We need an end-of-arm tool for take-out robots on injection-moulding machines: a fixture plate with sprue grippers and soft grippers, set up to order for one mould. It reaches into the open mould, takes the runners and the moulding together, and drops them on a belt. Figure 300 sets a year. Each has eight grips on the runners (4 to 20 mm thick, 50 g each, in two rows 90 mm apart). Two more hold the moulding, 100 g each, by a round boss and a flat-sided lug. Both are open on top, about 20 mm across and 120 mm apart between the rows, some 30 and 40 mm further from the robot than the runner ends. Reckon with 40 m/s², gravity included. Mouldings come out at up to 80 °C and mustn't be marked. Their depth can be 8 mm off, and neither grip may push on them with more than 10 N.

The setter must be able to shift a runner grip 25 mm along its row and a moulding grip 15 mm, to the millimetre, and turn any of them to any angle with hand tools. The wrist has a 70 mm face with M6 or M8 screws at 45 or 90 degrees, on a circle of 35 to 60 mm. The arm brings two 6 mm hoses at 6 bar, vented when off, and two 4 mm hoses that switch between -0.8 and +0.3 bar. There's no electricity out there.

Keep the tool under 1 kg and, hoses included, within 160 mm wide, 200 high and 160 deep. The next machine size has 300 mm of height, and the same grippers must carry over to it, so put what that takes in the set. Add three ready spares: two for runners, one for the boss. Wearing parts should last a year, about 700,000 shots.

# The design

## What one shot asks of the grips

A runner grip must hold 0.05 kg × 40 m/s² = 2 N, a moulding grip 0.1 × 40 = 4 N. I count on a friction of 0.5 between silicone and plastic. Tool and load together are about 1.4 kg, so the plate carries 56 N, or 28 N on each half.

| Choice | Taken | Alternative | Why it loses |
|---|---|---|---|
| Setting the grips | long slots | grid of 10.2 mm holes | with 3 mm webs the grips move in 13 mm steps, not to the millimetre |
| Closing the runner jaws | two opposed 8.5 mm pistons, one per lever | one such piston along the body, on a 45° wedge | 17 N per lever leaves about 4 N at the pad, against 12 N |
| Holding the moulding | soft fingers shut by vacuum | suction cups | boss and lug are open on top, so a cup leaks |
| Sharing out the air | two manifolds with four outlets | one with eight | nine ports at 9 mm pitch need about 84 mm; beside the wrist there is about 49 mm |

## Two plates, one set of grippers

The short plate is 120 × 165 × 4 mm. Slots 12.5 mm wide run at x = ±45 for the runners, ±25 (manifolds on the right-hand side) and 0 for the moulding. A wide gripper turned end-on reaches 20.4 mm from its axis, so the plate must stay well inside the 200 mm window.

The tall plate is 130 × 250 × 4 mm, with 15.5 mm slots. Both have eight radial slots, 8.5 mm wide, for the wrist's screws.

Bending is light. Five slots leave 57.5 mm of width, so 28 N × 65 mm over 57.5 × 4²/6 = 153 mm³ gives 12 MPa. The tall plate governs: 29 N × 112 mm over 52.5 × 4²/6 = 140 mm³ gives 23 MPa. Even tripled at a slot's end, that stays under 6061-T6's fatigue strength of about 95 MPa.

## A 10 mm body over a 12.5 mm slot

Turned along the slot, a gripper body would drop in. A 2 mm bridge with a 16 mm round seat lies across the slot and carries the shoulder at any angle. At 6 N m the M10 × 1 nut clamps with about 6/(0.2 × 0.01) = 3,000 N, which bends the bridge to some 420 MPa in the short plate and 550 in the tall one. That calls for 42CrMo4, quenched and tempered to yield at about 900 MPa.

The washer behind has a 15.2 mm boss. Turned over, it centres the shank in the 15.5 mm slot. There the bridge's 2.5 mm pilot and the 1.3 mm boss fill 3.8 of the plate's 4 mm.

## Runner jaws: 34 N in, 12 N out

Air at 0.6 MPa on an 8.5 mm piston gives 34 N. The piston pushes the lever's tail 12.5 mm behind the pivot, and the pad's middle is 20.5 mm ahead of it. After 3 N of ring friction, 31 × 12.5/20.5 = 18.9 N. The return spring takes 5.2 N, and I count 12 N after friction at pivot and piston. Two pads then hold 12 N, six times the need.

One spring through the body opens both levers. It gives 13.8 N when open, which is 13.8 × 4.8/12.5 = 5.3 N at each piston, against the ring's 3 N.

All grippers have wide, cranked jaws, which open to 22.6 mm. Narrow ones on the same bodies could have a notch for thin sprues and would save 4 g a gripper, but they would open to only 12.6 mm, too little for runners of up to 20 mm.

## Fingers that close on vacuum, on stems that give

Each soft gripper is one hollow silicone body, with four fingers for the boss and two for the lug. The dome between the fingers is thinner than the wall (2 against 3 mm, and 2.4 against 3.4), so vacuum rolls it in and closes the fingers; +0.3 bar spreads them. I estimate 2.7 N a tip with four fingers and 5.5 N with two, so they hold 5.4 and 5.5 N.

A cup-shaped cap closes the rear and backs the thin skirt. Behind it, a hexagon rod slides 10 mm in a brass sleeve and can't turn. Its spring, at 0.3 N/mm, pushes 4.2 N when out and 7.1 N when pressed. The fingertips stand 32 and 40.5 mm ahead of the jaw tips; a nut under the two-finger stem gives 5 mm of that.

## Air lines clear of the wrist

Each manifold feeds four grippers by 6 × 4 mm hose and passes vacuum through to the front, where a 4 × 2.5 mm hose loops to the stem. Behind the plate, units and hoses stay 37 mm from the wrist's axis. The 6 mm hoses bend on 18 mm and reach 47 mm behind the plate. There are no cables.

## Materials and processes at 300 sets

| Pieces | Material | Process, and what it asks |
|---|---|---|
| Plates | aluminium 6061-T6 | laser cut, no tooling; edges rounded afterwards |
| Gripper bodies, manifolds | 6061-T6 | milled; body's shank turned; straight drillings |
| Jaws | 7075-T6 | milled as one outline, pivot reamed |
| Pads | silicone | moulded; 6,000 a year carry the mould |
| Soft bodies | silicone | compression moulded; the mouth must stretch off the core |
| Caps | 6061-T6 | turned |
| Pistons, stem heads, sleeves | brass C360 | turned; sleeve broached |
| Stem rods | stainless steel 303 | turned from hexagon bar |
| Gripper washers | stainless steel 303 | turned |
| Slot and manifold washers | stainless steel 303 | milled |
| Bridges | 42CrMo4, quenched and tempered | milled, zinc plated |
| Springs | spring steel (jaws), stainless 304 (stems) | coiled |

O-rings, dowels, nuts, screws, plugs, barbs, elbows and sealing washers are bought.

## Building and resetting

Pads snap into the jaws. One piston enters the bore, then its lever goes in on a pressed dowel; from the other side follow the second piston, the spring and the second lever with its dowel. Manifolds go on from behind. Units pass through the plate from the front and take their nuts from behind. To reset a unit, the setter takes its hose off, slackens the nut, moves the unit and cuts a hose to suit. A worn soft body pulls off its cap.

## Check against the brief

| Target | Verdict |
|---|---|
| Runners 4 to 20 mm | met: the wide jaws take 3 to 22 mm, where narrow ones would miss all above 12 mm; runners under 7 mm are held only near the tips |
| 50 g at 40 m/s² | met: 12 N at the pad's middle and about 9 N near its tip, against 2 N |
| 100 g at 40 m/s² | to be tested: 5.4 N against 4 N, on estimated finger forces. Along the stem, the spring yields above about 25 m/s² (4.2 N on some 0.17 kg), so at 40 m/s² the load can shift by (6.8 − 4.2)/0.3, almost 9 mm. This stays open: the spring needs more preload at a lower rate, or the buyer must say whether the arm can keep below 25 m/s² that way |
| 80 °C, no marks | silicone at every contact; to be tested |
| 8 mm of depth, 10 N | 10 mm stroke; 7.1 N plus about 2 N of friction at each grip, to be tested; the rod must stay greased |
| Shift 25 and 15 mm, any angle | shift met: 28 and 18 mm. To turn freely, two runner grips need 41 mm between axes, so the inner pair in each row stands 41 mm apart; at 31 mm they would collide. That leaves 48 mm to the outer grips. Angle missed where runner grips are shifted closer than 41 mm, as they can't turn fully there: can the buyer accept that? |
| Moulding grips 120 mm apart | met: 103 to 140 mm; the runner rows are 90 mm apart, and the fingertips reach 32 and 40.5 mm further, for 30 and 40 asked |
| Wrist | met: circles of 31 to 68 mm (short), 33 to 75 (tall). M6 heads need washers, as the 8.5 mm slots open to 10.5 mm at their rounded front edges; over the short plate's four keyholes, which open to 12.5 mm, the washers must be wider than that, and 13 mm M8 heads need them too |
| Supply hoses | met: push-in elbows for two 6 mm and two 4 mm hoses |
| Under 1 kg | estimated 810 g fitted, 985 g with the tall plate added; to be weighed |
| 160 × 200 × 160 mm | met: 131 × 184 × 144 with all grips at their worst place and angle |
| 300 mm machine | met: 138 × 269 mm, same grippers, with hoses cut anew. The runner rows are 97 mm apart there: does that suit the buyer's larger moulds? The manifolds' 12.2 mm tongues are loose in the 15.5 mm slots, so there only their screws keep them straight |
| Three spares | met: two for runners, one four-finger |
| 700,000 shots | to be tested. The jaw spring has an estimated fatigue margin of only 1.05 at a million strokes, and wearing parts must last the year too, so a less stressed spring has to be worked out before release |

One more weak spot: the small vacuum hoses pass the nearest levers by little more than 1 mm, so their length and the elbow's angle must be laid down, and the gap checked with grips shifted and turned, before release.

The buyer's answer on turning holds up the release. If runner grips closer than 41 mm must turn fully too, slimmer jaws that still open past 20 mm have to be worked out; the model below doesn't have them.

design.py (build123d, millimetres) builds the pieces and their assembly, and ends with product, the parts list, where each made piece names the folder of its shop programs. Its other words: bodies: what moves as one, the first standing still; joins: how the copies of a body hold; joints: a tree, each at 0 in the pose drawn; stops: copies that meet at the end of a range; followers: pushed along until they touch; springs: their two ends; cables: drawn only; order: each copy with the way it comes from, and how far; show: about six seconds of the product at work; stands: false if it is held, hung or bolted down; mounted: what a wall, door or bench holds; beside: lies by the product; part_of: the larger machine; limbs: a latch, tab or flap that bends as part of its piece; carries: the load of its use; yearly: how many are made in a year; spec: the ratings, loads, sizes and flows of such a product; drives: what moves each axis; tools: tool points with their payload. Part 1 of 2:

FILE: design.py
"""End-of-arm tool for an injection-moulding take-out robot: a slotted plate with eight air sprue grippers
and two soft grippers on spring stems, the next larger plate, and three spare units."""
import math

from build123d import *


# ---------------------------------------------------------------- plates
PLATE_T, EDGE_R = 4, 1
SHORT_W, SHORT_H, SHORT_CORNER, SHORT_SLOT = 120, 165, 12, 12.5
TALL_W, TALL_H, TALL_CORNER, TALL_SLOT = 130, 250, 14, 15.5
END_WEB = 5  # between the long slots and the plate's ends
COLUMN_X, INNER_X = 45, 25
SHORT_COLUMNS = ((0, 44), (INNER_X, 36), (COLUMN_X, 7.5))  # x of a slot, and how near it comes to the middle
TALL_COLUMNS = ((0, 47.5), (27.5, 38), (48.5, 7))
CENTRE_HOLE, STAR_SLOT, STAR_COUNT = 14.5, 8.5, 8  # the wrist face: M6 or M8 screws on bolt circles from 31 to 68
SHORT_STAR, TALL_STAR = (15.5, 34), (16.5, 37.5)  # radii of the slots' end centres
KEYHOLE_D, KEYHOLE_R = 10.5, 33

# ---------------------------------------------------------------- threads and air ports
SHANK_D, SHANK_PITCH = 10, 1  # M10 x 1
NUT_AF, NUT_H = 16, 5  # ISO 4035
FLANGE_NUT = dict(af=14, height=4.5, flange=19, rim=1.5)  # behind a stem, where the sleeve has no thread to spare for a washer
PORT_D, PORT_PITCH, PORT_DRILL = 5, 0.8, 4.2  # M5 air port
SIDE_PORT_D, SIDE_PORT_PITCH, SIDE_PORT_DRILL = 3, 0.5, 2.5  # M3 air port
M4, M4_PITCH = 4, 0.7
M6, M6_PITCH, M6_DRILL = 6, 1, 5
DRILL_POINT = 118
BREAK, LEAD_IN = 0.3, 0.5

# ---------------------------------------------------------------- what clamps a unit in a slot: x across the slot, y along it
# An oblong washer's pilot fills the short plate's slots and, turned a quarter, the tall plate's; its flange then spans them too.
SLOT_PLAY = 0.3
PILOT_W, PILOT_L = SHORT_SLOT - SLOT_PLAY, TALL_SLOT - SLOT_PLAY
SHANK_HOLE, WASHER_D = 10.2, 21
SLOT_WASHER = dict(flats=18, thick=1.5, pilot=1.8, bore=SHANK_HOLE)  # under a stem's flange
MANIFOLD_WASHER = dict(flats=16.5, thick=1.8, pilot=1.8, bore=5.3)
BRIDGE = dict(thick=2, pilot=2.5, bore=SHANK_HOLE)  # lies across the slot under a gripper's shoulder, and seats it at any turn
BRIDGE_SEAT_D, BRIDGE_BLEND, BRIDGE_CORNER = 16, 3, 0.5
GRIPPER_WASHER_T, GRIPPER_WASHER_H = 1.5, 2.8  # its boss takes the nut; turned over, it centres shank and bridge in the tall plate's slot

# ---------------------------------------------------------------- sprue gripper: x across the jaws, y from the shoulder to the tips
BODY_W, BODY_T, BODY_L = 23, 10, 28.5
BODY_CROWN, BODY_CORNER = 1, 3
SHANK_L, SHANK_CHAMFER, THREAD_RUN_OUT = 17, 0.7, 1.6
PORT_TAPPED, PORT_DRILLED, INLET_D = 6.5, 9, 2  # the inlet is narrow, so that the rings stay clear of it
BORE_D, BORE_Y, ENTRY_D, ENTRY_CHAMFER = 8.5, 7.5, 9, 0.1  # the wider entries let the rings pass the lever slots untouched
SEALED_X, CONE_ANGLE = 7.8, 30  # a cone eases each ring into the sealed length
CONE_SLOPE = math.tan(math.radians(CONE_ANGLE))
ENTRY_X = SEALED_X + (ENTRY_D - BORE_D) / 2 / CONE_SLOPE
MOUNT_D, MOUNT_Y = 6, 15.7
PIVOT_X, PIVOT_Y, PIN_D, PIN_L = 8, 20, 2.5, 10  # ISO 8734
PIN_HOLE, PIVOT_HOLE = 2.48, 2.55  # the pin is 0.012 to 0.028 tight in the cheeks, and runs in the lever
SLOT_W, LEVER_T = 4.8, 4.7
SAW_R, SAW_END_Y = 12.5, 20  # the slots' floors run out in the saw's arc
WEB_X, WEB_Y, WEB_CORNER = 5.2, 28.3, 1.5
JAW_SWING, WIDE_SHUT = 22, 21.5  # a lever meets the web; before that, the pads meet
SWING_SIN, SWING_COS = math.sin(math.radians(JAW_SWING)), math.cos(math.radians(JAW_SWING))

PISTON_D, PISTON_L, DOME_R, DOME_H = BORE_D - 0.05, 8.4, 5, 1.2
PIP_D, PIP_H = 3, 0.4  # the pips keep the pistons apart over the inlet
RING_BORE, RING_CORD = 6.2, 1.2
GROOVE_D, GROOVE_Z, GROOVE_W = 6.35, 1.2, 1.5  # stretches the ring 2.4%, which leaves it squeezed 9%; filled to 70%

TAIL_Y, TAIL_KNEE_Y, TAIL_OUT = 5.5, 12.2, 10.5
TAIL_LEAN, TAIL_NECK_Y = 8, 11.6  # the tail's inner face leans, so that it stands nearly square to the piston over the whole stroke
LEAN_SIN, LEAN_COS = math.sin(math.radians(TAIL_LEAN)), math.cos(math.radians(TAIL_LEAN))
TAIL_REACH = (PISTON_L - DOME_R - PIVOT_X) * LEAN_COS + (PIVOT_Y - BORE_Y) * LEAN_SIN + DOME_R  # from the pivot to that face
HEEL_Y = 14.2  # the heel rests on the slot's floor when the jaw is open
HEEL_X = WEB_X + SAW_R - math.sqrt(SAW_R**2 - (SAW_END_Y - HEEL_Y) ** 2)
BOSS_X, BOSS_YS, CHEEK_Y = 5.6, (18, 21.2), 23.4  # the lever swells round its pivot
CHEEK_X = PIVOT_X + WEB_CORNER + (WEB_X - WEB_CORNER - PIVOT_X) * SWING_COS + (WEB_Y - WEB_CORNER - PIVOT_Y) * SWING_SIN  # the face that meets the web's corner
JAW_ROOT, JAW_TIP, JAW_FILLET, TIP_BREAK = 30, 50, 1.6, 0.5
JAW_RAMP, RAMP_END = 3, 30.3  # the ramp runs out on the plate, which stiffens the neck
WIDE_W, WIDE_IN, WIDE_OUT, CRANK_X, CRANK_Y = 15, 15.5, 19, 11.4, 20.5
STUD_YS, STUD_ROW, RECESS_D, RECESS_DEPTH = (35, 45), 4, 4.5, 1.5
STUD_D, STUD_HEAD_D, STUD_TIP_D, STUD_RIM = 3.5, 4.3, 2.8, 0.25  # a cone leads the head in, and its square shoulder holds in the recess
STUD_TAIL = 8  # moulded on each head to pull it through, then cut off
WIDE_STUDS = [(side * STUD_ROW, y) for y in STUD_YS for side in (1, -1)]
PAD_T, PAD_L = 4.2, 19
GRIP_Y = 45.5  # where a runner is held
HOLLOW_R, HOLLOW_DEPTH, RIB_PITCH, RIB_DEPTH, RIB_COUNT = 26, 1.1, 1.5, 0.2, 12

SPRING_HOLE, SPRING_HOLE_Y = 4.1, 24.9  # the spring passes through the web, which keeps it straight, to a seat in each lever
SEAT_X, SEAT_Y, SEAT_D = 9.5, 24.8, 4
SEAT_LEANS = (JAW_SWING, 0)  # a seat is drilled in line with the spring both shut and open; the lever rocks on the crest between, and leaves the spring straight
JAW_SPRING = dict(wire=0.6, outer=3.8, active_coils=20.5, free_length=26, fitted_length=2 * SEAT_X)  # ends closed and ground

GASKET_D, GASKET_T = 8, 1
BARB = dict(thread=PORT_D, stud=6, af=7, head=3, neck=4, ridge=4.8, tip=3.6, length=9, bore=2.5)  # for 6 x 4 hose; the shank's nut passes over it

# ---------------------------------------------------------------- soft gripper: z from the rear face to the fingertips
FOUR = dict(fingers=4, rear=18.5, rim=20, rim_z=21.5, dome=9, length=52, belly=19.8, tip=18.8, root_in=11.8, belly_in=12.6, tip_in=11.4, tip_holes=False)
TWO = dict(fingers=2, rear=20, rim=21.8, rim_z=23, dome=10, length=55.5, belly=21.5, tip=20.4, root_in=12.6, belly_in=13.6, tip_in=12.3, tip_holes=True)
# 60 Shore A. Vacuum rolls the thinner dome in like a diaphragm, and its pull shuts the fingers; it stays 5 mm off the cap's floor and airway, and 2.5 with empty fingers.
FOUR |= dict(wall=3, dome_wall=2, cup_bore=28)
TWO |= dict(wall=3.4, dome_wall=2.4, cup_bore=30)
SKIRT_WALL = 1.8  # the wall thins toward the mouth, where the cap backs it, and so strips off its core
FINGER_ARC, FINGER_LAND, REAR_ROUND = 45, 3.5, 1.5
POCKET_ARC, POCKET_DEPTH, POCKET_END = 27, 16, 1.8  # the chamber reaches into each finger
TIP_HOLE_D, TIP_HOLE_R, TIP_HOLE_DEPTH = 2.4, 16.8, 6
FINGER_SHUT, FINGER_SPREAD = 12, 6
MOUTH_D, LIP_T, LIP_SQUEEZE, LIP_STRETCH = 26, 2.6, 0.4, 0.4
CAP_D, CAP_FLANGE, CAP_FLOOR, CAP_LEAD = 29, 1, 7.2, 0.8
CAP_H, CUP_GAP, CUP_ROUND = 15, 0.3, 1  # the cup backs the body's wall against the vacuum, and has no edge to nick it

# ---------------------------------------------------------------- spring stem: z from the soft body's rear face, backward
SEAL_D, SEAL_T = 11, 0.8
HEAD_STUD, HEAD_RELIEF, AIRWAY_D = 8, (4.6, 1.6), 2.5
SOCKET_D, SOCKET_L, SPIGOT_D, SPIGOT_L = 5.4, 8, 5.35, 7.5  # the rod is bonded into the head by a round spigot
NECK_D, NECK_L, HEAD_AF, HEAD_H = 9.5, 3.7, 11, 6.5
COLLAR_D, COLLAR_L, COLLAR_BREAK = 7.4, 7, 0.2  # inside the spring, a collar takes the rod and ends the stroke
STROKE = 10
ROD_AF, GUIDE_AF, GUIDE_DRILL = 5.5, 5.6, 5.5
ROD_STUD, ROD_RELIEF = 6, (3, 1.2)
FLANGE_T, SLEEVE_L, SLEEVE_RELIEF = 2.5, 15, (8.6, 1.6)
ROD_L = STROKE + FLANGE_T + SLEEVE_L
SIDE_PORT_Z = NECK_L + HEAD_H / 2
HEAD_L = NECK_L + HEAD_H + COLLAR_L
STEM_OUT = SEAL_T + HEAD_L + STROKE + FLANGE_T + SLOT_WASHER["thick"]  # from the plate to the soft body
STEM_SPRING = dict(wire=0.6, outer=9.2, active_coils=6, free_length=31, fitted_length=COLLAR_L + STROKE)  # 4 to 7 N, at under 40% of the wire's strength
SIDE_BARB = dict(thread=SIDE_PORT_D, stud=3, af=5, head=2, neck=2.6, ridge=3.3, tip=2.4, length=7, bore=1.5)  # for 4 x 2.5 hose
BLANK_D = 3.4
STOP_NUT_AF, STOP_NUT_HEX, STOP_NUT_H = 7, 3.2, 5  # ISO 10511

# ---------------------------------------------------------------- air supply behind the plate
# A manifold lies flat on the plate over an inner slot: x across the slot, y from its screw toward the plate's end.
MANIFOLD_Z, MANIFOLD_H, MANIFOLD_END = 69.5, 13, 13  # from the plate's middle to the screw; height; from the screw to the end
RAIL_X, RAIL_W, FOOT_X, FOOT_BLEND, MANIFOLD_CORNER = -10, 9, 9, 5, 2
MANIFOLD_PITCH, AIR_INLET_Y, VACUUM_Y = 9, 6, -16.5
MANIFOLD_PORTS = [AIR_INLET_Y - k * MANIFOLD_PITCH for k in range(5)]  # the inlet, then four outlets
FOOT_Y, TONGUE_END, TONGUE_H = VACUUM_Y - PILOT_W / 2, 7.5, 2  # the tongue stands in the slot, and keeps the block from turning
GALLERY_Z, GALLERY_TAPPED, GALLERY_PLUG, MANIFOLD_TAPPED = 4.5, 5.5, 4, 6.2
GALLERY_L = MANIFOLD_END - MANIFOLD_PORTS[-1]
FIXING_SCREW, BUTTON_D, BUTTON_H, BUTTON_KEY = 12, 9.5, 2.75, 3  # ISO 7380 M5
ELBOW = dict(stud=4, af=7, head=3, stem=7, bore=2.5)  # M5 swivel elbows
AIR_INLET = dict(knee_z=7, outer=10, length=17, tube=6, depth=13)
VACUUM_INLET = dict(knee_z=7, outer=8, length=14, tube=4, depth=10)
BARB_KNEE_Z, ELBOW_BARB_BORE = 22, 1.9  # the long pattern of elbow: its barb stands level with a side barb's stroke
ELBOW_SWIVEL = 70  # from +x toward the plate's end, nearly parallel to the side barb
HOSE_D, SMALL_HOSE_D = 6, 4

# ---------------------------------------------------------------- where everything stands
MIDDLE = SHORT_H / 2
ROWS = (MIDDLE + 68.5, MIDDLE + 20.5, MIDDLE - 20.5, MIDDLE - 68.5)  # 41 mm apart, the inner two turn freely
FOUR_Z, TWO_Z = 144, 22.5
SOFT_ZS = (FOUR_Z, TWO_Z)
TALL_AT = (-5, 85)
SPARE_SOFT_AT, SPARE_UPRIGHT_AT, SPARE_FLAT_AT = (-106, -12), (-94, -46), (88, -45)
SPARE_UPRIGHT_TURN, SPARE_FLAT_TURN = 19, -159
SPARE_UPRIGHT_NUT, SPARE_FLAT_NUT, SPARE_STEM_NUT = 8, 4, 7  # from the shoulder to the nut; the spare units' nuts are only run on, and clamp nothing

ON_BASE = (Align.CENTER, Align.CENTER, Align.MIN)
UNDER = (Align.CENTER, Align.CENTER, Align.MAX)


def point_length(d):
    """Length of a twist drill's point."""
    return d / 2 / math.tan(math.radians(DRILL_POINT / 2))


def drilled(*steps, lead=0):
    """Half section of a drilled hole along +z, from its (diameter, depth) steps; each step ends in the drill's point."""
    points = [(0, 0), (steps[0][0] / 2 + lead, 0)] + [(steps[0][0] / 2, lead)] * bool(lead)
    for (d, depth), (next_d, _) in zip(steps, (*steps[1:], (0, 0))):
        points += [(d / 2, depth), (next_d / 2, depth + point_length(d - next_d))]
    return points


def turned(points):
    """Solid of revolution about z from its half section (radius, z)."""
    with BuildPart(mode=Mode.PRIVATE) as part:
        with BuildSketch(Plane.XZ):
            Polygon(*points, align=None)
        revolve(axis=Axis.Z)
    return part.part


def hexagon(af, z0, z1, corners_on_x=True):
    """Hexagon prism with its corners chamfered at 30 degrees on both faces."""
    corner = af / math.sqrt(3) + 0.1
    drop = (corner - af / 2) * math.tan(math.radians(30))
    with BuildPart(mode=Mode.PRIVATE) as part:
        with BuildSketch(Plane.XY.offset(z0)):
            RegularPolygon(af / 2, 6, major_radius=False, rotation=0 if corners_on_x else 30)
        extrude(amount=z1 - z0)
        inner = af / 2 - 0.05
        add(turned([(0, z0), (inner, z0), (corner, z0 + drop), (corner, z1 - drop), (inner, z1), (0, z1)]), mode=Mode.INTERSECT)
    return part.part


def ring(outer, bore, height):
    with BuildPart() as part:
        with BuildSketch():
            Circle(outer / 2)
            Circle(bore / 2, mode=Mode.SUBTRACT)
        extrude(amount=height)
    return part.part


# ================================================================ plates
def plate_outline(width, height, corner, slot, columns, star, keyholes):
    with BuildSketch(mode=Mode.PRIVATE) as sketch:
        RectangleRounded(width, height, corner)
        for x, near in columns:
            far = height / 2 - END_WEB
            with Locations(*sorted({(sx * x, sy * (near + far) / 2) for sx in (1, -1) for sy in (1, -1)})):
                SlotOverall(far - near, slot, rotation=90, mode=Mode.SUBTRACT)
        Circle(CENTRE_HOLE / 2, mode=Mode.SUBTRACT)
        with PolarLocations(sum(star) / 2, STAR_COUNT):
            SlotCenterToCenter(star[1] - star[0], STAR_SLOT, mode=Mode.SUBTRACT)
        if keyholes:
            with PolarLocations(KEYHOLE_R, keyholes):
                Circle(KEYHOLE_D / 2, mode=Mode.SUBTRACT)
    return sketch.sketch


def short_outline():
    return plate_outline(SHORT_W, SHORT_H, SHORT_CORNER, SHORT_SLOT, SHORT_COLUMNS, SHORT_STAR, STAR_COUNT // 2)


def tall_outline():
    return plate_outline(TALL_W, TALL_H, TALL_CORNER, TALL_SLOT, TALL_COLUMNS, TALL_STAR, 0)


def plate(outline):
    with BuildPart() as part:
        extrude(outline, amount=PLATE_T)
        back, front = part.faces().sort_by(Axis.Z)[0], part.faces().sort_by(Axis.Z)[-1]
        fillet(front.edges() + back.outer_wire().edges(), EDGE_R)  # the slots keep square edges behind, where the nuts bear
    return part.part


def make_short_plate():
    return plate(short_outline())


def make_tall_plate():
    return plate(tall_outline())


# ================================================================ what clamps a unit in a slot
def pilot_outline():
    with BuildSketch(mode=Mode.PRIVATE) as sketch:
        SlotOverall(PILOT_L, PILOT_W, rotation=90)
    return sketch.sketch


def washer_outline(flats, **_):
    with BuildSketch(mode=Mode.PRIVATE) as sketch:
        Circle(WASHER_D / 2)
        Rectangle(flats, 2 * WASHER_D, mode=Mode.INTERSECT)
    return sketch.sketch


def bridge_outline():
    """The gripper's shoulder, with a round seat in its middle."""
    with BuildSketch(mode=Mode.PRIVATE) as sketch:
        RectangleRounded(BODY_W, BODY_T, BRIDGE_CORNER)
        Circle(BRIDGE_SEAT_D / 2)
        fillet([v for v in sketch.vertices() if abs(abs(v.Y) - BODY_T / 2) < 0.01 and abs(v.X) < BRIDGE_SEAT_D / 2], BRIDGE_BLEND)
    return sketch.sketch


def slot_piece(outline, thick, pilot, bore, **_):
    """The face that bears on the plate is z = 0; the pilot stands in the slot."""
    with BuildPart() as part:
        extrude(outline, amount=-thick)
        extrude(pilot_outline(), amount=pilot)
        chamfer(part.faces().sort_by(Axis.Z)[-1].edges(), BREAK)
        Hole(bore / 2)
    return part.part


def make_slot_washer():
    return slot_piece(washer_outline(**SLOT_WASHER), **SLOT_WASHER)


def make_manifold_washer():
    return slot_piece(washer_outline(**MANIFOLD_WASHER), **MANIFOLD_WASHER)


def make_slot_bridge():
    return slot_piece(bridge_outline(), **BRIDGE)


def make_gripper_washer():
    with BuildPart() as part:
        Cylinder(WASHER_D / 2, GRIPPER_WASHER_T, align=ON_BASE)
        Cylinder(PILOT_L / 2, GRIPPER_WASHER_H, align=ON_BASE)
        chamfer(part.faces().sort_by(Axis.Z)[-1].edges(), BREAK)
        Hole(SHANK_HOLE / 2)
    return part.part


# ================================================================ sprue gripper
def body_outline():
    side = BODY_L - BODY_CROWN
    with BuildSketch(mode=Mode.PRIVATE) as sketch:
        with BuildLine():
            Polyline((-BODY_W / 2, side), (-BODY_W / 2, 0), (BODY_W / 2, 0), (BODY_W / 2, side))
            ThreePointArc((BODY_W / 2, side), (0, BODY_L), (-BODY_W / 2, side))
        make_face()
        fillet(sketch.vertices().group_by(Axis.Y)[-1], BODY_CORNER)
    return sketch.sketch


def make_gripper_body():
    with BuildPart() as part:
        extrude(body_outline(), amount=BODY_T / 2, both=True)
        # lever slots round the web
        with BuildSketch(), Locations((0, SAW_END_Y)):
            Rectangle(2 * BODY_W, BODY_L, align=(Align.CENTER, Align.MIN))
            RectangleRounded(2 * WEB_X, 2 * (WEB_Y - SAW_END_Y), WEB_CORNER, mode=Mode.SUBTRACT)
            with GridLocations(2 * (WEB_X + SAW_R), 0, 2, 1):
                Circle(SAW_R)
        extrude(amount=SLOT_W / 2, both=True, mode=Mode.SUBTRACT)
        # threaded shank and air inlet
        r = SHANK_D / 2
        with Locations(Plane.ZX.offset(-SHANK_L)):
            add(turned([(0, 0), (r - SHANK_CHAMFER, 0), (r, SHANK_CHAMFER), (r, SHANK_L), (0, SHANK_L)]))
            add(turned(drilled((PORT_DRILL, PORT_DRILLED), (INLET_D, SHANK_L + BORE_Y))), mode=Mode.SUBTRACT)
            Cylinder(PORT_D / 2, PORT_TAPPED, align=ON_BASE, mode=Mode.SUBTRACT)
        # cylinder bore, right through, with an entry at each end
        r, x = ENTRY_D / 2, BODY_W / 2
        half = [(BORE_D / 2, SEALED_X), (r, ENTRY_X), (r, x - ENTRY_CHAMFER / CONE_SLOPE), (r + ENTRY_CHAMFER, x), (0, x)]
        with Locations(Plane((0, BORE_Y, 0), z_dir=(1, 0, 0))):
            add(turned([(a, -b) for a, b in half[::-1]] + half), mode=Mode.SUBTRACT)
        with Locations(Plane((0, SPRING_HOLE_Y, 0), z_dir=(1, 0, 0))):
            Cylinder(SPRING_HOLE / 2, BODY_W, mode=Mode.SUBTRACT)
        with Locations((0, MOUNT_Y)):
            Hole(MOUNT_D / 2)
        with Locations((PIVOT_X, PIVOT_Y), (-PIVOT_X, PIVOT_Y)):
            Hole(PIN_HOLE / 2)
    return part.part


def tail_x(y):
    """The tail's inner face, which the piston's dome touches."""
    return PIVOT_X + (TAIL_REACH + (y - PIVOT_Y) * LEAN_SIN) / LEAN_COS


def piston_stroke(swing):
    lean = math.radians(swing - TAIL_LEAN)
    return PIVOT_X + DOME_R - PISTON_L + (TAIL_REACH - DOME_R + (PIVOT_Y - BORE_Y) * math.sin(lean)) / math.cos(lean)


def jaw_outline(inner, outer, crank, ramp):
    """The lever and its plate, open, about the pivot."""
    back = [(TAIL_OUT, TAIL_KNEE_Y), *crank]
    front = [(inner, RAMP_END), *ramp]
    boss = [(CHEEK_X, CHEEK_Y), *[(BOSS_X, y) for y in BOSS_YS[::-1]]]
    neck = (tail_x(TAIL_NECK_Y), TAIL_NECK_Y)
    corners = [(tail_x(TAIL_Y), TAIL_Y), (TAIL_OUT, TAIL_Y), *back, (outer, JAW_ROOT), (outer, JAW_TIP), (inner, JAW_TIP), *front, (CHEEK_X, BODY_L), *boss, (HEEL_X, HEEL_Y), neck]
    with BuildSketch(mode=Mode.PRIVATE) as sketch:
        Polygon(*[(x - PIVOT_X, y - PIVOT_Y) for x, y in corners], align=None)
        fillet([sketch.vertices().sort_by_distance((x - PIVOT_X, y - PIVOT_Y, 0))[0] for x, y in (*back, *front, *boss, neck)], JAW_FILLET)
    return sketch.sketch


def wide_outline():
    return jaw_outline(WIDE_IN, WIDE_OUT, [(CRANK_X, CRANK_Y)], [(WIDE_IN - JAW_RAMP, BODY_L)])


def stud_neck(length):
    """Half section from the recess's floor to the pad's back, where the hole is chamfered."""
    return [(STUD_D / 2, RECESS_DEPTH), (STUD_D / 2, length - BREAK), (STUD_D / 2 + BREAK, length), (0, length)]


def stud(length):
    return turned([(0, 0), (STUD_TIP_D / 2, 0), (STUD_HEAD_D / 2, RECESS_DEPTH - STUD_RIM), (STUD_HEAD_D / 2, RECESS_DEPTH), *stud_neck(length)])


def seat_floors():
    """Where the two holes of a spring seat end at their full diameter; z points into the lever."""
    return [Plane((SEAT_X - PIVOT_X, SEAT_Y - PIVOT_Y, 0), z_dir=Vector(1, 0, 0).rotate(Axis.Z, -lean)) for lean in SEAT_LEANS]


def jaw(outline, width, inner, outer, studs):
    with BuildPart() as part:
        extrude(outline, amount=LEVER_T / 2, both=True)
        with Locations((inner - PIVOT_X, JAW_ROOT - PIVOT_Y)):
            Box(outer - inner, JAW_TIP - JAW_ROOT, width, align=(Align.MIN, Align.MIN, Align.CENTER))
        chamfer(part.faces().sort_by(Axis.Y)[-1].edges().sort_by(Axis.X)[-1], TIP_BREAK)
        Hole(PIVOT_HOLE / 2)
        with Locations(*[Plane((outer - PIVOT_X, y - PIVOT_Y, z), z_dir=(-1, 0, 0)) for z, y in studs]):
            add(turned([(0, 0), (RECESS_D / 2, 0), (RECESS_D / 2, RECESS_DEPTH), *stud_neck(outer - inner)]), mode=Mode.SUBTRACT)
        with Locations(*[floor.offset(BOSS_X - SEAT_X) for floor in seat_floors()]):
            add(turned(drilled((SEAT_D, SEAT_X - BOSS_X))), mode=Mode.SUBTRACT)
    return part.part


def make_wide_jaw():
    return jaw(wide_outline(), WIDE_W, WIDE_IN, WIDE_OUT, WIDE_STUDS)


def make_wide_pad():
    """Back on z = 0, tip at y = 0; hollow along its length and ribbed across."""
    crest = PAD_T - HOLLOW_DEPTH
    length, first = WIDE_OUT - WIDE_IN, -(PAD_L + RIB_COUNT * RIB_PITCH) / 2
    ribs = [(first + k * RIB_PITCH / 2, crest - RIB_DEPTH * (k % 2)) for k in range(2 * RIB_COUNT + 1)]
    with BuildPart() as part:
        Box(WIDE_W, PAD_L, PAD_T, align=(Align.CENTER, Align.MAX, Align.MIN))
        with BuildSketch(Plane.YZ):
            Polygon((-PAD_L, crest), *ribs, (0, crest), (0, crest + HOLLOW_R), (-PAD_L, crest + HOLLOW_R), align=None)
        revolve(axis=Axis((0, 0, crest + HOLLOW_R), (0, 1, 0)), mode=Mode.SUBTRACT)
        with Locations(*[(x, y - JAW_TIP, -length) for x, y in WIDE_STUDS]):
            add(stud(length))
    return part.part


DOME_BASE = math.sqrt(DOME_R**2 - (DOME_R - DOME_H) ** 2)


def make_piston():
    r, root, shoulder = PISTON_D / 2, GROOVE_D / 2, PISTON_L - DOME_H
    with BuildPart() as part:
        with BuildSketch(Plane.XZ):
            with BuildLine():
                Polyline((0, PISTON_L), (0, 0), (PIP_D / 2, 0), (PIP_D / 2, PIP_H), (r - BREAK, PIP_H), (r, PIP_H + BREAK), (r, GROOVE_Z), (root, GROOVE_Z),
                         (root, GROOVE_Z + GROOVE_W), (r, GROOVE_Z + GROOVE_W), (r, shoulder - BREAK), (r - BREAK, shoulder), (DOME_BASE, shoulder))
                RadiusArc((DOME_BASE, shoulder), (0, PISTON_L), -DOME_R)
            make_face()
        revolve(axis=Axis.Z)
    return part.part


def coil(wire, outer, fitted_length, **_):
    return ring(outer, outer - 2 * wire, fitted_length)


def make_jaw_spring():
    return coil(**JAW_SPRING)


# ================================================================ soft gripper
def dome_sphere(rim, rim_z, dome, **_):
    """Radius and centre height of the dome between the fingers."""
    radius = (rim**2 + dome**2) / (2 * dome)
    return radius, rim_z + dome - radius


def soft_skin(size):
    """The outside of a soft body, solid."""
    s = size
    waist, land = (s["rim_z"] + s["length"]) / 2, s["length"] - FINGER_LAND
    with BuildPart(mode=Mode.PRIVATE) as part:
        with BuildSketch(Plane.XZ) as base:
            with BuildLine():
                Polyline((0, s["rim_z"] + s["dome"]), (0, 0), (s["rear"], 0), (s["rim"], s["rim_z"]))
                RadiusArc((s["rim"], s["rim_z"]), (0, s["rim_z"] + s["dome"]), -dome_sphere(**s)[0])
            make_face()
            fillet(base.vertices().sort_by_distance((s["rear"], 0, 0))[0], REAR_ROUND)
        revolve(axis=Axis.Z)
        for k in range(s["fingers"]):
            with BuildSketch(Plane.XZ.rotated((0, 0, k * 360 / s["fingers"] - FINGER_ARC / 2))):
                with BuildLine():
                    ThreePointArc((s["rim"], s["rim_z"]), (s["belly"], waist), (s["tip"], s["length"]))
                    Polyline((s["tip"], s["length"]), (s["tip_in"], s["length"]), (s["tip_in"], land))
                    ThreePointArc((s["tip_in"], land), (s["belly_in"], waist), (s["root_in"], s["rim_z"]))
                    Line((s["root_in"], s["rim_z"]), (s["rim"], s["rim_z"]))
                make_face()
            revolve(axis=Axis.Z, revolution_arc=FINGER_ARC)
        if s["tip_holes"]:
            with Locations(Plane.XY.offset(s["length"])), PolarLocations(TIP_HOLE_R, s["fingers"]):
                Hole(TIP_HOLE_D / 2, TIP_HOLE_DEPTH)
    return part.part


def chamber_wall(size):
    """Foot and top of the chamber's wall, as (radius, z)."""
    radius, centre = dome_sphere(**size)
    wall = size["rim"] - size["wall"]
    return (size["rear"] - SKIRT_WALL, CAP_FLANGE + LIP_T), (wall, centre + math.sqrt((radius - size["dome_wall"]) ** 2 - wall**2))


def soft_chamber(size):
    """The air chamber, with its mouth and the cap's recess."""
    s = size
    radius, centre = dome_sphere(**s)
    radius -= s["dome_wall"]
    (foot, floor), (wall, eaves) = chamber_wall(s)
    inner, top = s["belly_in"] + s["dome_wall"], s["rim_z"] + POCKET_DEPTH
    with BuildPart(mode=Mode.PRIVATE) as part:
        with BuildSketch(Plane.XZ):
            with BuildLine():
                Polyline((0, centre + radius), (0, 0), (CAP_D / 2 + BREAK, 0), (CAP_D / 2 + BREAK, CAP_FLANGE), (MOUTH_D / 2, CAP_FLANGE), (MOUTH_D / 2, floor),
                         (foot, floor), (wall, eaves))
                RadiusArc((wall, eaves), (0, centre + radius), -radius)
            make_face()
        revolve(axis=Axis.Z)
        for k in range(s["fingers"]):
            with BuildSketch(Plane.XZ.rotated((0, 0, k * 360 / s["fingers"] - POCKET_ARC / 2))):
                Polygon((inner - LEAD_IN, eaves), (wall, eaves), (inner + POCKET_END, top), (inner, top), align=None)
            revolve(axis=Axis.Z, revolution_arc=POCKET_ARC)
    return part.part


def make_four_finger_body():
    with BuildPart() as part:
        add(soft_skin(FOUR))
        add(soft_chamber(FOUR), mode=Mode.SUBTRACT)
    return part.part


def make_two_finger_body():
    with BuildPart() as part:
        add(soft_skin(TWO))
        add(soft_chamber(TWO), mode=Mode.SUBTRACT)
    return part.part


CAP_GROOVE_D, CAP_GROOVE_END = MOUTH_D + LIP_STRETCH, CAP_FLANGE + LIP_T - LIP_SQUEEZE


def cup_radius(size, z):
    (foot, floor), (wall, eaves) = chamber_wall(size)
    return foot + (wall - foot) * (z - floor) / (eaves - floor) - CUP_GAP


def cap(size):
    """A cup inside the soft body; the groove between cup and flange squeezes the body's lip."""
    top, bore = cup_radius(size, CAP_H - CAP_LEAD), size["cup_bore"] / 2
    with BuildPart() as part:
        add(turned([(0, 0), (CAP_D / 2, 0), (CAP_D / 2, CAP_FLANGE), (CAP_GROOVE_D / 2, CAP_FLANGE), (CAP_GROOVE_D / 2, CAP_GROOVE_END), (cup_radius(size, CAP_GROOVE_END), CAP_GROOVE_END),
                    (top, CAP_H - CAP_LEAD), (top - CAP_LEAD, CAP_H), (bore, CAP_H), (bore, CAP_FLOOR), (0, CAP_FLOOR)]))
        fillet(part.edges().filter_by(GeomType.CIRCLE).group_by(Axis.Z)[-1].sort_by(SortBy.RADIUS)[0], CUP_ROUND)
        Hole(M6 / 2)
    return part.part


def make_four_finger_cap():
    return cap(FOUR)


def make_two_finger_cap():
    return cap(TWO)


# ================================================================ spring stem
def threaded_end(d, length, relief, chamfer):
    """Half section of a stud from its shoulder at z = 0, with its relief groove."""
    root, width = relief
    return [(root / 2, 0), (root / 2, width), (d / 2, width), (d / 2, length - chamfer), (d / 2 - chamfer, length)]


def make_stem_head():
    """The shoulder that bears on the seal is z = 0; the rod sits in the collar."""
    with BuildPart() as part:
        add(hexagon(HEAD_AF, NECK_L, NECK_L + HEAD_H))
        stud_end = [(r, -z) for r, z in threaded_end(M6, HEAD_STUD, HEAD_RELIEF, LEAD_IN)][::-1]
        add(turned([(0, -HEAD_STUD), *stud_end, (NECK_D / 2, 0), (NECK_D / 2, NECK_L), (COLLAR_D / 2, NECK_L), (COLLAR_D / 2, HEAD_L - COLLAR_BREAK), (COLLAR_D / 2 - COLLAR_BREAK, HEAD_L), (0, HEAD_L)]))
        with Locations(Plane((0, 0, HEAD_L), z_dir=(0, 0, -1))):
            add(turned(drilled((SOCKET_D, SOCKET_L), (AIRWAY_D, HEAD_L + HEAD_STUD))), mode=Mode.SUBTRACT)
        with Locations(Plane((0, 0, SIDE_PORT_Z), z_dir=(0, 1, 0))):
            Hole(SIDE_PORT_D / 2)
    return part.part


def make_stem_rod():
    """Drawn hexagon bar, so that it can't turn in the sleeve; a spigot for the head, a stud for the stop nut."""
    end = threaded_end(M4, ROD_STUD, ROD_RELIEF, LEAD_IN)
    with BuildPart() as part:
        add(hexagon(ROD_AF, 0, ROD_L))
        add(turned([(0, -SPIGOT_L), (SPIGOT_D / 2 - BREAK, -SPIGOT_L), (SPIGOT_D / 2, BREAK - SPIGOT_L), (SPIGOT_D / 2, 0), *[(r, ROD_L + z) for r, z in end], (0, ROD_L + ROD_STUD)]))
    return part.part


def make_stem_sleeve():
    """The flange's bearing face is z = 0."""
    with BuildPart() as part:
        add(hexagon(NUT_AF, -FLANGE_T, 0))
        add(turned([(0, 0), *threaded_end(SHANK_D, SLEEVE_L, SLEEVE_RELIEF, SHANK_CHAMFER), (0, SLEEVE_L)]))
        with BuildSketch():
            RegularPolygon(GUIDE_AF / 2, 6, major_radius=False)
        extrude(amount=SLEEVE_L, both=True, mode=Mode.SUBTRACT)
    return part.part


def make_stem_spring():
    return coil(**STEM_SPRING)


# ================================================================ air supply
def manifold_outline():
    """A rail for the ports, and beside it a foot across the slot."""
    left, right, end = RAIL_X - RAIL_W / 2, RAIL_X + RAIL_W / 2, MANIFOLD_PORTS[-1]
    with BuildSketch(mode=Mode.PRIVATE) as sketch:
        with BuildLine():
            Polyline((right, end), (right, FOOT_Y), (FOOT_X, FOOT_Y), (FOOT_X, MANIFOLD_END), (left, MANIFOLD_END), (left, end))
            ThreePointArc((left, end), (RAIL_X, end - RAIL_W / 2), (right, end))
        make_face()
        fillet(sketch.vertices().sort_by_distance((right, FOOT_Y, 0))[0], FOOT_BLEND)
        fillet(sketch.vertices().group_by(Axis.X)[-1], MANIFOLD_CORNER)
    return sketch.sketch


def tongue_outline():
    with BuildSketch(mode=Mode.PRIVATE) as sketch, Locations((0, (FOOT_Y + TONGUE_END) / 2)):
        SlotOverall(TONGUE_END - FOOT_Y, PILOT_W, rotation=90)
    return sketch.sketch


def make_lower_manifold():
    """Lies on the plate's back with z = 0. One gallery joins the five ports of the rail; the vacuum passes straight through the foot."""
    with BuildPart() as part:
        extrude(manifold_outline(), amount=MANIFOLD_H, dir=(0, 0, 1))
        extrude(tongue_outline(), amount=-TONGUE_H)
        chamfer(part.faces().sort_by(Axis.Z)[0].edges(), BREAK)
        with Locations(Plane((RAIL_X, MANIFOLD_END, GALLERY_Z), z_dir=(0, -1, 0))):
            add(turned(drilled((PORT_DRILL, GALLERY_L))), mode=Mode.SUBTRACT)
            Cylinder(PORT_D / 2, GALLERY_TAPPED, align=ON_BASE, mode=Mode.SUBTRACT)
        with Locations(*[Plane((RAIL_X, y, MANIFOLD_H), z_dir=(0, 0, -1)) for y in MANIFOLD_PORTS]):
            add(turned(drilled((PORT_DRILL, MANIFOLD_H - GALLERY_Z))), mode=Mode.SUBTRACT)
            Cylinder(PORT_D / 2, MANIFOLD_TAPPED, align=ON_BASE, mode=Mode.SUBTRACT)
        with Locations((0, 0), (0, VACUUM_Y)):
            Hole(PORT_D / 2)
    return part.part


def make_upper_manifold():
    with BuildPart() as part:
        add(make_lower_manifold())
        mirror(about=Plane.XZ, mode=Mode.REPLACE)
    return part.part


# ================================================================ bought parts
def barb_profile(z, neck, ridge, tip, length, **_):
    """Two ridges on a neck that starts at z."""
    step = length / 3
    return [(neck / 2, z), (neck / 2, z + step), (ridge / 2, z + step), (tip / 2, z + 2 * step), (ridge / 2, z + 2 * step), (tip / 2, z + length), (0, z + length)]


def barb(size):
    s = size
    with BuildPart() as part:
        add(hexagon(s["af"], 0, s["head"]))
        add(turned([(0, -s["stud"]), (s["thread"] / 2, -s["stud"]), (s["thread"] / 2, 0), (s["neck"] / 2, 0), *barb_profile(s["head"], **s)]))
        Hole(s["bore"] / 2)
    return part.part


def make_barb():
    return barb(BARB)


def make_side_barb():
    return barb(SIDE_BARB)


def make_blanking_plug():
    s = SIDE_BARB
    with BuildPart() as part:
        add(hexagon(s["af"], 0, s["head"]))
        Cylinder(s["thread"] / 2, s["stud"], align=UNDER)
        Cylinder(BLANK_D / 2, s["head"] + s["length"], align=ON_BASE)
        fillet(part.edges().sort_by(Axis.Z)[-1], LEAD_IN)
    return part.part


def elbow(knee_z, top, branch, passage):
    """An M5 swivel elbow, tightened by the hexagon on its top; its branch and the passage in it point along x."""
    s, r = ELBOW, ELBOW["stem"] / 2 - BREAK
    with BuildPart() as part:
        add(hexagon(s["af"], top, top + s["head"]))
        add(turned([(0, -s["stud"]), (PORT_D / 2, -s["stud"]), (PORT_D / 2, 0), (r, 0), (r, top), (0, top)]))
        with Locations(Plane((0, 0, knee_z), z_dir=(1, 0, 0))):
            add(turned(branch))
            add(turned(passage), mode=Mode.SUBTRACT)
        with Locations((0, 0, knee_z + 1)):
            Cylinder(s["bore"] / 2, knee_z + 1 + s["stud"], align=UNDER, mode=Mode.SUBTRACT)
    return part.part


def push_in_elbow(knee_z, outer, length, tube, depth):
    r, back, bore = outer / 2, -ELBOW["stem"] / 2 - LEAD_IN, ELBOW["bore"] / 2 + BREAK
    branch = [(0, back), (r - 1, back), (r, back + 1), (r, length - 2), (r - 1, length - 2), (r - 1, length - 1), (r, length - 1), (r, length), (0, length)]
    return elbow(knee_z, knee_z + r + LEAD_IN, branch, [(0, 0), (bore, 0), (bore, length - depth), (tube / 2, length - depth), (tube / 2, length), (0, length)])


def make_air_inlet():
    return push_in_elbow(**AIR_INLET)


def make_vacuum_inlet():
    return push_in_elbow(**VACUUM_INLET)


def make_vacuum_elbow():
    root, bore = ELBOW["stem"] / 2, ELBOW_BARB_BORE / 2
    tip = root + SIDE_BARB["length"]
    return elbow(BARB_KNEE_Z, BARB_KNEE_Z + root, [(0, 0), (SIDE_BARB["neck"] / 2, 0), *barb_profile(root, **SIDE_BARB)], [(0, 0), (bore, 0), (bore, tip), (0, tip)])


def thin_nut(d, af, height):
    with BuildPart() as part:
        add(hexagon(af, 0, height))
        Hole(d / 2)
    return part.part


def make_flange_nut():
    s = FLANGE_NUT
    with BuildPart() as part:
        add(hexagon(s["af"], 0, s["height"]))
        Cylinder(s["flange"] / 2, s["rim"], align=ON_BASE)
        Hole(SHANK_D / 2)
    return part.part


def make_stop_nut():
    with BuildPart() as part:
        add(hexagon(STOP_NUT_AF, 0, STOP_NUT_HEX))
        Cylinder(STOP_NUT_AF / 2 - 0.2, STOP_NUT_H, align=ON_BASE)
        fillet(part.edges().sort_by(Axis.Z)[-1], LEAD_IN)
        Hole(M4 / 2)
    return part.part


def make_dowel():
    with BuildPart() as part:
        Cylinder(PIN_D / 2, PIN_L, align=ON_BASE)
        chamfer(part.edges().filter_by(GeomType.CIRCLE), BREAK)
    return part.part


def make_piston_ring():
    with BuildPart() as part:
        Torus((RING_BORE + RING_CORD) / 2, RING_CORD / 2)
    return part.part


def make_gallery_plug():
    with BuildPart() as part:
        Cylinder(PORT_D / 2, GALLERY_PLUG, align=UNDER)
        chamfer(part.edges().sort_by(Axis.Z)[0], 0.6)
        with BuildSketch():
            RegularPolygon(1.25, 6, major_radius=False)
        extrude(amount=-2, mode=Mode.SUBTRACT)
    return part.part


def make_screw():
    with BuildPart() as part:
        add(turned([(0, -FIXING_SCREW), (PORT_D / 2, -FIXING_SCREW), (PORT_D / 2, 0), (0, 0)]))
        with BuildSketch(Plane.XZ):
            with BuildLine():
                Polyline((BUTTON_KEY * 0.65, BUTTON_H), (0, BUTTON_H), (0, 0), (BUTTON_D / 2, 0), (BUTTON_D / 2, LEAD_IN))
                RadiusArc((BUTTON_D / 2, LEAD_IN), (BUTTON_KEY * 0.65, BUTTON_H), -PORT_D)
            make_face()
        revolve(axis=Axis.Z)
        with BuildSketch(Plane.XY.offset(BUTTON_H)):
            RegularPolygon(BUTTON_KEY / 2, 6, major_radius=False)
        extrude(amount=-2, mode=Mode.SUBTRACT)
    return part.part


# ================================================================ places
FORWARD, BACKWARD = Rot(90, 0, 0), Rot(-90, 0, 0)  # a piece's z toward -y, toward +y
FLIP = Rot(180, 0, 0)
SIDES = (Location(), Rot(0, 180, 0))  # the two halves of a sprue gripper

LEAN = math.degrees(math.atan2((NUT_AF - WIDE_W) / 2, JAW_TIP + SPARE_FLAT_NUT))
GRIPPERS = [Pos(side * COLUMN_X, -BRIDGE["thick"], z) * Rot(0, 0, 180) for side in (-1, 1) for z in ROWS] + [
    Pos(*SPARE_UPRIGHT_AT, JAW_TIP) * Rot(0, 0, SPARE_UPRIGHT_TURN) * BACKWARD,
    Pos(*SPARE_FLAT_AT, 0) * Rot(0, 0, SPARE_FLAT_TURN) * Pos(0, JAW_TIP, 0) * Rot(-LEAN, 0, 0) * Pos(0, -JAW_TIP, WIDE_W / 2)]
FITTED = 8
NUT_GAPS = [BRIDGE["thick"] + PLATE_T + GRIPPER_WASHER_H] * FITTED + [SPARE_UPRIGHT_NUT, SPARE_FLAT_NUT]
BRIDGES = [gripper * Pos(0, -BRIDGE["thick"]) * FORWARD for gripper in GRIPPERS[:FITTED]]
HALVES = [gripper * side for gripper in GRIPPERS for side in SIDES]
PISTONS = [half * Pos(0, BORE_Y) * Rot(0, 90, 0) for half in HALVES]
PORTS = [gripper * Pos(0, -SHANK_L) * FORWARD for gripper in GRIPPERS]

SOFTS = [Pos(0, -STEM_OUT, FOUR_Z) * FORWARD, Pos(0, -STEM_OUT - NUT_H, TWO_Z) * FORWARD, Pos(*SPARE_SOFT_AT, FOUR["length"]) * FLIP]
SOFT_SIZES, FINGER_TURNS, BARB_TURNS, ROD_TURNS = (FOUR, TWO, FOUR), (45, 0, 45), (65, -60, -120), (35, 0, 30)
SOFT_BODIES = [soft * Rot(0, 0, turn) for soft, turn in zip(SOFTS, FINGER_TURNS)]
HEADS = [soft * Rot(0, 0, turn + 90) * FLIP * Pos(0, 0, SEAL_T) for soft, turn in zip(SOFTS, BARB_TURNS)]
RODS = [head * Pos(0, 0, HEAD_L) * Rot(0, 0, turn) for head, turn in zip(HEADS, ROD_TURNS)]
SLEEVES = [rod * Pos(0, 0, STROKE + FLANGE_T) for rod in RODS]
SLOT_WASHERS = [Pos(0, 0, z) * BACKWARD for z in SOFT_ZS]
STEM_NUTS = [SLEEVES[1], SLEEVES[2] * Pos(0, 0, SPARE_STEM_NUT)]  # the first sets the two-finger gripper further out
SIDE_BARBS, BLANKS = ([head * Pos(0, 0, SIDE_PORT_Z) * turn * Pos(0, 0, HEAD_AF / 2) for head in HEADS] for turn in (BACKWARD, FORWARD))

ENDS = (1, -1)  # the plate's upper and lower end
MANIFOLDS = [Pos(INNER_X, PLATE_T, MIDDLE + end * MANIFOLD_Z) * BACKWARD for end in ENDS]


def on_manifolds(x, y, z):
    return [manifold * Pos(x, -end * y, z) for manifold, end in zip(MANIFOLDS, ENDS)]


OUTLETS = [on_manifolds(RAIL_X, y, MANIFOLD_H)[k] for k in range(len(ENDS)) for y in MANIFOLD_PORTS[1:]]
AIR_INLETS, VACUUM_INLETS = on_manifolds(RAIL_X, AIR_INLET_Y, MANIFOLD_H), on_manifolds(0, VACUUM_Y, MANIFOLD_H)
VACUUM_ELBOWS = [place * FLIP * Rot(0, 0, ELBOW_SWIVEL * end) for place, end in zip(on_manifolds(0, VACUUM_Y, -TONGUE_H), ENDS)]
GALLERY_PLUGS = [place * Rot(90 * end, 0, 0) for place, end in zip(on_manifolds(RAIL_X, MANIFOLD_END, GALLERY_Z), ENDS)]
FIXINGS = on_manifolds(0, 0, -PLATE_T)

if __name__ == "__main__":
    body, wide_jaw, wide_pad = make_gripper_body(), make_wide_jaw(), make_wide_pad()
    piston, piston_ring, dowel, jaw_spring = make_piston(), make_piston_ring(), make_dowel(), make_jaw_spring()
    big_barb, gasket, nut = make_barb(), ring(GASKET_D, PORT_D + 0.1, GASKET_T), thin_nut(SHANK_D, NUT_AF, NUT_H)
    slot_bridge, gripper_washer, slot_washer, flange_nut = make_slot_bridge(), make_gripper_washer(), make_slot_washer(), make_flange_nut()
    four_fingers, small_cap, seal = make_four_finger_body(), make_four_finger_cap(), ring(SEAL_D, M6 + 0.1, SEAL_T)

    head, rod, sleeve, stem_spring, stop_nut = make_stem_head(), make_stem_rod(), make_stem_sleeve(), make_stem_spring(), make_stop_nut()
    side_barb, blank, air_inlet, vacuum_inlet, vacuum_elbow = make_side_barb(), make_blanking_plug(), make_air_inlet(), make_vacuum_inlet(), make_vacuum_elbow()
    gallery_plug, screw, manifold_washer = make_gallery_plug(), make_screw(), make_manifold_washer()
    assembly = Compound(children=[
        Pos(0, PLATE_T, MIDDLE) * FORWARD * make_short_plate(),  # Short plate-1
        Pos(*TALL_AT, TALL_H / 2) * Pos(0, PLATE_T) * FORWARD * make_tall_plate(),  # Tall plate-1
        *[place * body for place in GRIPPERS],  # Gripper body
        *[place * Pos(PIVOT_X, PIVOT_Y) * wide_jaw for place in HALVES],  # Wide jaw
        *[place * Pos(WIDE_IN, JAW_TIP) * Rot(0, -90, 0) * wide_pad for place in HALVES],  # Wide pad
        *[place * piston for place in PISTONS],  # Piston
        *[place * Pos(0, 0, GROOVE_Z + GROOVE_W / 2) * piston_ring for place in PISTONS],  # Piston ring
        *[place * Pos(PIVOT_X, PIVOT_Y, -PIN_L / 2) * dowel for place in HALVES],  # Pivot pin
        *[place * Pos(-SEAT_X, SEAT_Y) * Rot(0, 90, 0) * jaw_spring for place in GRIPPERS],  # Jaw spring
        *[place * gasket for place in PORTS + OUTLETS],  # Port gasket
        *[place * Pos(0, 0, GASKET_T) * big_barb for place in PORTS + OUTLETS],  # Hose barb
        *[place * Pos(0, -gap) * FORWARD * nut for place, gap in zip(GRIPPERS, NUT_GAPS)],  # Gripper nut
        *[place * slot_bridge for place in BRIDGES],  # Slot bridge
        *[place * Pos(0, 0, PLATE_T) * gripper_washer for place in BRIDGES],  # Gripper washer
        *[SOFT_BODIES[k] * four_fingers for k in (0, 2)],  # Four-finger body
        SOFT_BODIES[1] * make_two_finger_body(),  # Two-finger body-1
        *[SOFTS[k] * small_cap for k in (0, 2)],  # Four-finger cap
        SOFTS[1] * make_two_finger_cap(),  # Two-finger cap-1
        *[place * Pos(0, 0, -SEAL_T) * seal for place in HEADS],  # Cap seal
        *[place * head for place in HEADS],  # Stem head
        *[place * rod for place in RODS],  # Stem rod
        *[place * Pos(0, 0, NECK_L + HEAD_H) * stem_spring for place in HEADS],  # Stem spring
        *[place * sleeve for place in SLEEVES],  # Stem sleeve
        *[place * Pos(0, 0, SLEEVE_L) * stop_nut for place in SLEEVES],  # Stop nut
        *[place * nut for place in STEM_NUTS],  # Stem nut
        *[Pos(0, PLATE_T, z) * BACKWARD * flange_nut for z in SOFT_ZS],  # Flange nut
        *[place * slot_washer for place in SLOT_WASHERS],  # Slot washer
        *[place * side_barb for place in SIDE_BARBS],  # Side barb
        *[place * blank for place in BLANKS],  # Blanking plug
        MANIFOLDS[0] * make_upper_manifold(),  # Upper manifold-1
        MANIFOLDS[1] * make_lower_manifold(),  # Lower manifold-1
        *[place * air_inlet for place in AIR_INLETS],  # Air inlet
        *[place * vacuum_inlet for place in VACUUM_INLETS],  # Vacuum inlet
        *[place * vacuum_elbow for place in VACUUM_ELBOWS],  # Vacuum elbow
        *[place * gallery_plug for place in GALLERY_PLUGS],  # Gallery plug
        *[place * manifold_washer for place in FIXINGS],  # Manifold washer
        *[place * Pos(0, 0, -MANIFOLD_WASHER["thick"]) * FLIP * screw for place in FIXINGS],  # Manifold screw
    ])


# ================================================================ product
def made(name, material, finish, **more):
    return {name: dict(folder=name.lower().replace(" ", "_").replace("-", "_"), material=material, finish=finish, **more)}


def thread(male, d, pitch, z0, z1):
    return {"male": male, "d": d, "pitch": pitch, "from": [0, 0, z0], "to": [0, 0, z1]}


ALLOY, HARD_ALLOY, BRASS, STAINLESS, TOUGH_STEEL = "aluminium 6061-T6", "aluminium 7075-T6", "brass C360", "stainless steel 303", "alloy steel 42CrMo4"
ELBOW_THREAD = [thread(True, PORT_D, PORT_PITCH, 0, -ELBOW["stud"])]
CHAMPAGNE, BLUE, ORANGE = "#c9ab94 anodised aluminium", "#2433a8 silicone", "#d0643c silicone"
PIECES = {
    **made("Short plate", ALLOY, "aluminium"),
    **made("Tall plate", ALLOY, "aluminium"),
    **made("Gripper body", ALLOY, CHAMPAGNE),
    **made("Wide jaw", HARD_ALLOY, CHAMPAGNE),
    **made("Wide pad", "silicone", BLUE),
    **made("Piston", BRASS, "brass"),
    **made("Jaw spring", "spring steel", "blackened steel"),
    **made("Four-finger body", "silicone", ORANGE, flexible=True),
    **made("Two-finger body", "silicone", ORANGE, flexible=True),
    **made("Four-finger cap", ALLOY, "aluminium", threads=[thread(False, M6, M6_PITCH, 0, CAP_FLOOR)]),
    **made("Two-finger cap", ALLOY, "aluminium", threads=[thread(False, M6, M6_PITCH, 0, CAP_FLOOR)]),
    **made("Stem head", BRASS, "nickel", threads=[thread(True, M6, M6_PITCH, -HEAD_RELIEF[1], -HEAD_STUD)]),
    **made("Stem rod", STAINLESS, "stainless steel", threads=[thread(True, M4, M4_PITCH, ROD_L + ROD_RELIEF[1], ROD_L + ROD_STUD)]),
    **made("Stem sleeve", BRASS, "nickel"),
    **made("Slot washer", STAINLESS, "stainless steel"),
    **made("Manifold washer", STAINLESS, "stainless steel"),
    **made("Gripper washer", STAINLESS, "stainless steel"),
    **made("Slot bridge", TOUGH_STEEL, "zinc steel"),
    **made("Stem spring", "stainless steel 304", "stainless steel"),
    **made("Upper manifold", ALLOY, "aluminium"),
    **made("Lower manifold", ALLOY, "aluminium"),
    "Piston ring": {"bought": f"ORING {RING_BORE}x{RING_CORD}", "material": "rubber NBR"},
    "Pivot pin": {"bought": f"hardened dowel pin {PIN_D} m6 x {PIN_L}, ISO 8734", "material": "bearing steel 100Cr6", "finish": "steel", "grams": 0.38},
    "Port gasket": {"bought": "sealing washer for M5 air ports", "material": "PA6", "finish": "#8e1f1c plastic", "grams": 0.05},
    "Cap seal": {"bought": "sealing washer M6", "material": "PA6", "finish": "#c8805c plastic", "grams": 0.06},
    "Hose barb": {"bought": "barb fitting M5 for 6 x 4 hose", "material": "brass", "finish": "nickel", "grams": 2.1, "threads": [thread(True, PORT_D, PORT_PITCH, 0, -BARB["stud"])]},
    # the next five come with a thin gasket of their own, which is drawn as part of the shoulder
    "Side barb": {"bought": "barb fitting M3 with gasket for 4 x 2.5 hose", "material": "brass", "finish": "nickel", "grams": 0.7, "threads": [thread(True, SIDE_PORT_D, SIDE_PORT_PITCH, 0, -SIDE_BARB["stud"])]},
    "Blanking plug": {"bought": "blanking plug M3 with gasket", "material": "brass", "finish": "nickel", "grams": 1.1, "threads": [thread(True, SIDE_PORT_D, SIDE_PORT_PITCH, 0, -SIDE_BARB["stud"])]},
    "Air inlet": {"bought": "push-in swivel elbow M5 with gasket for 6 mm hose, 10 bar", "material": "brass", "finish": "nickel", "grams": 6, "threads": ELBOW_THREAD},
    "Vacuum inlet": {"bought": "push-in swivel elbow M5 with gasket for 4 mm hose, vacuum to 10 bar", "material": "brass", "finish": "nickel", "grams": 4.5, "threads": ELBOW_THREAD},
    "Vacuum elbow": {"bought": "long barb swivel elbow M5 with gasket for 4 x 2.5 hose", "material": "brass", "finish": "nickel", "grams": 6.3, "threads": ELBOW_THREAD},
    "Gripper nut": {"bought": "ISO4035 M10x1"},
    "Stem nut": {"bought": "ISO4035 M10x1"},
    "Flange nut": {"bought": "low flange nut M10 x 1, 14 across flats", "material": "steel", "finish": "zinc steel", "grams": 4.5, "threads": [thread(False, SHANK_D, SHANK_PITCH, 0, FLANGE_NUT["height"])]},
    "Stop nut": {"bought": "ISO10511 M4"},
    "Gallery plug": {"bought": f"ISO4026 M5x{GALLERY_PLUG}"},
    "Manifold screw": {"bought": f"ISO7380 M5x{FIXING_SCREW}"},
}


def at(place, x=0, y=0, z=0):
    return [round(v, 4) for v in (place * Pos(x, y, z)).position]


def way(place, x=0, y=0, z=0):
    return [round(v, 6) for v in (place * Pos(x, y, z)).position - place.position]


# Air at 6 bar on an 8.5 mm piston gives 34 N; after spring and ring, a jaw presses 12 N or more at its pad's middle.
# Vented, the spring pushes each piston home with 5 N or more, against about 3 N of the greased ring.
# The jaws take sprues of 3 to 22 mm, those under 7 near their tips.
LINE_BAR, VACUUM_BAR, SPREAD_BAR, GRIP_FORCE = 6, -0.8, 0.3, 12
PISTON_FORCE, PISTON_STROKE = round(LINE_BAR / 10 * math.pi * BORE_D**2 / 4), piston_stroke(JAW_SWING)
GRIP_SECONDS, FINGER_SECONDS = 0.1, 0.2
FINGER_FORCES = (2.7, 5.5)  # N at each tip of the four-finger and the two-finger body, at VACUUM_BAR, on work 20 mm across
# With a friction of 0.5, a sprue gripper holds 12 N and needs 2 at take-out; four fingers hold 5.4 N, two 5.5 N, and need 4.
JAW_PAYLOAD, SOFT_PAYLOAD, TAKE_OUT = 0.05, 0.1, 40  # kg; grips, stems and plate are sized for this many m/s2, gravity included
PLATE, FRONT, BACK = "Short plate-1", [0, -1, 0], [0, 1, 0]
NAMES = [f"{column} {row}" for column in ("left", "right") for row in range(1, len(ROWS) + 1)] + ["upright spare", "flat spare"]
SOFT_NAMES = ["four-finger", "two-finger", "soft spare"]
MANIFOLD_COPIES = ["Upper manifold-1", "Lower manifold-1"]
SOFT_COPIES = ["Four-finger body-1", "Two-finger body-1", "Four-finger body-2"]
bodies = {"plate": [PLATE]}
joins, joints, stops, followers, springs, limbs, drives, tools, cables, order, beside = ([] for _ in range(11))
shut_jaws, shut_fingers, pressed_stems = {}, {}, {}


def put(copies, place, travel, **direction):
    return {"put": copies, "from": way(place, **direction), "travel": travel}
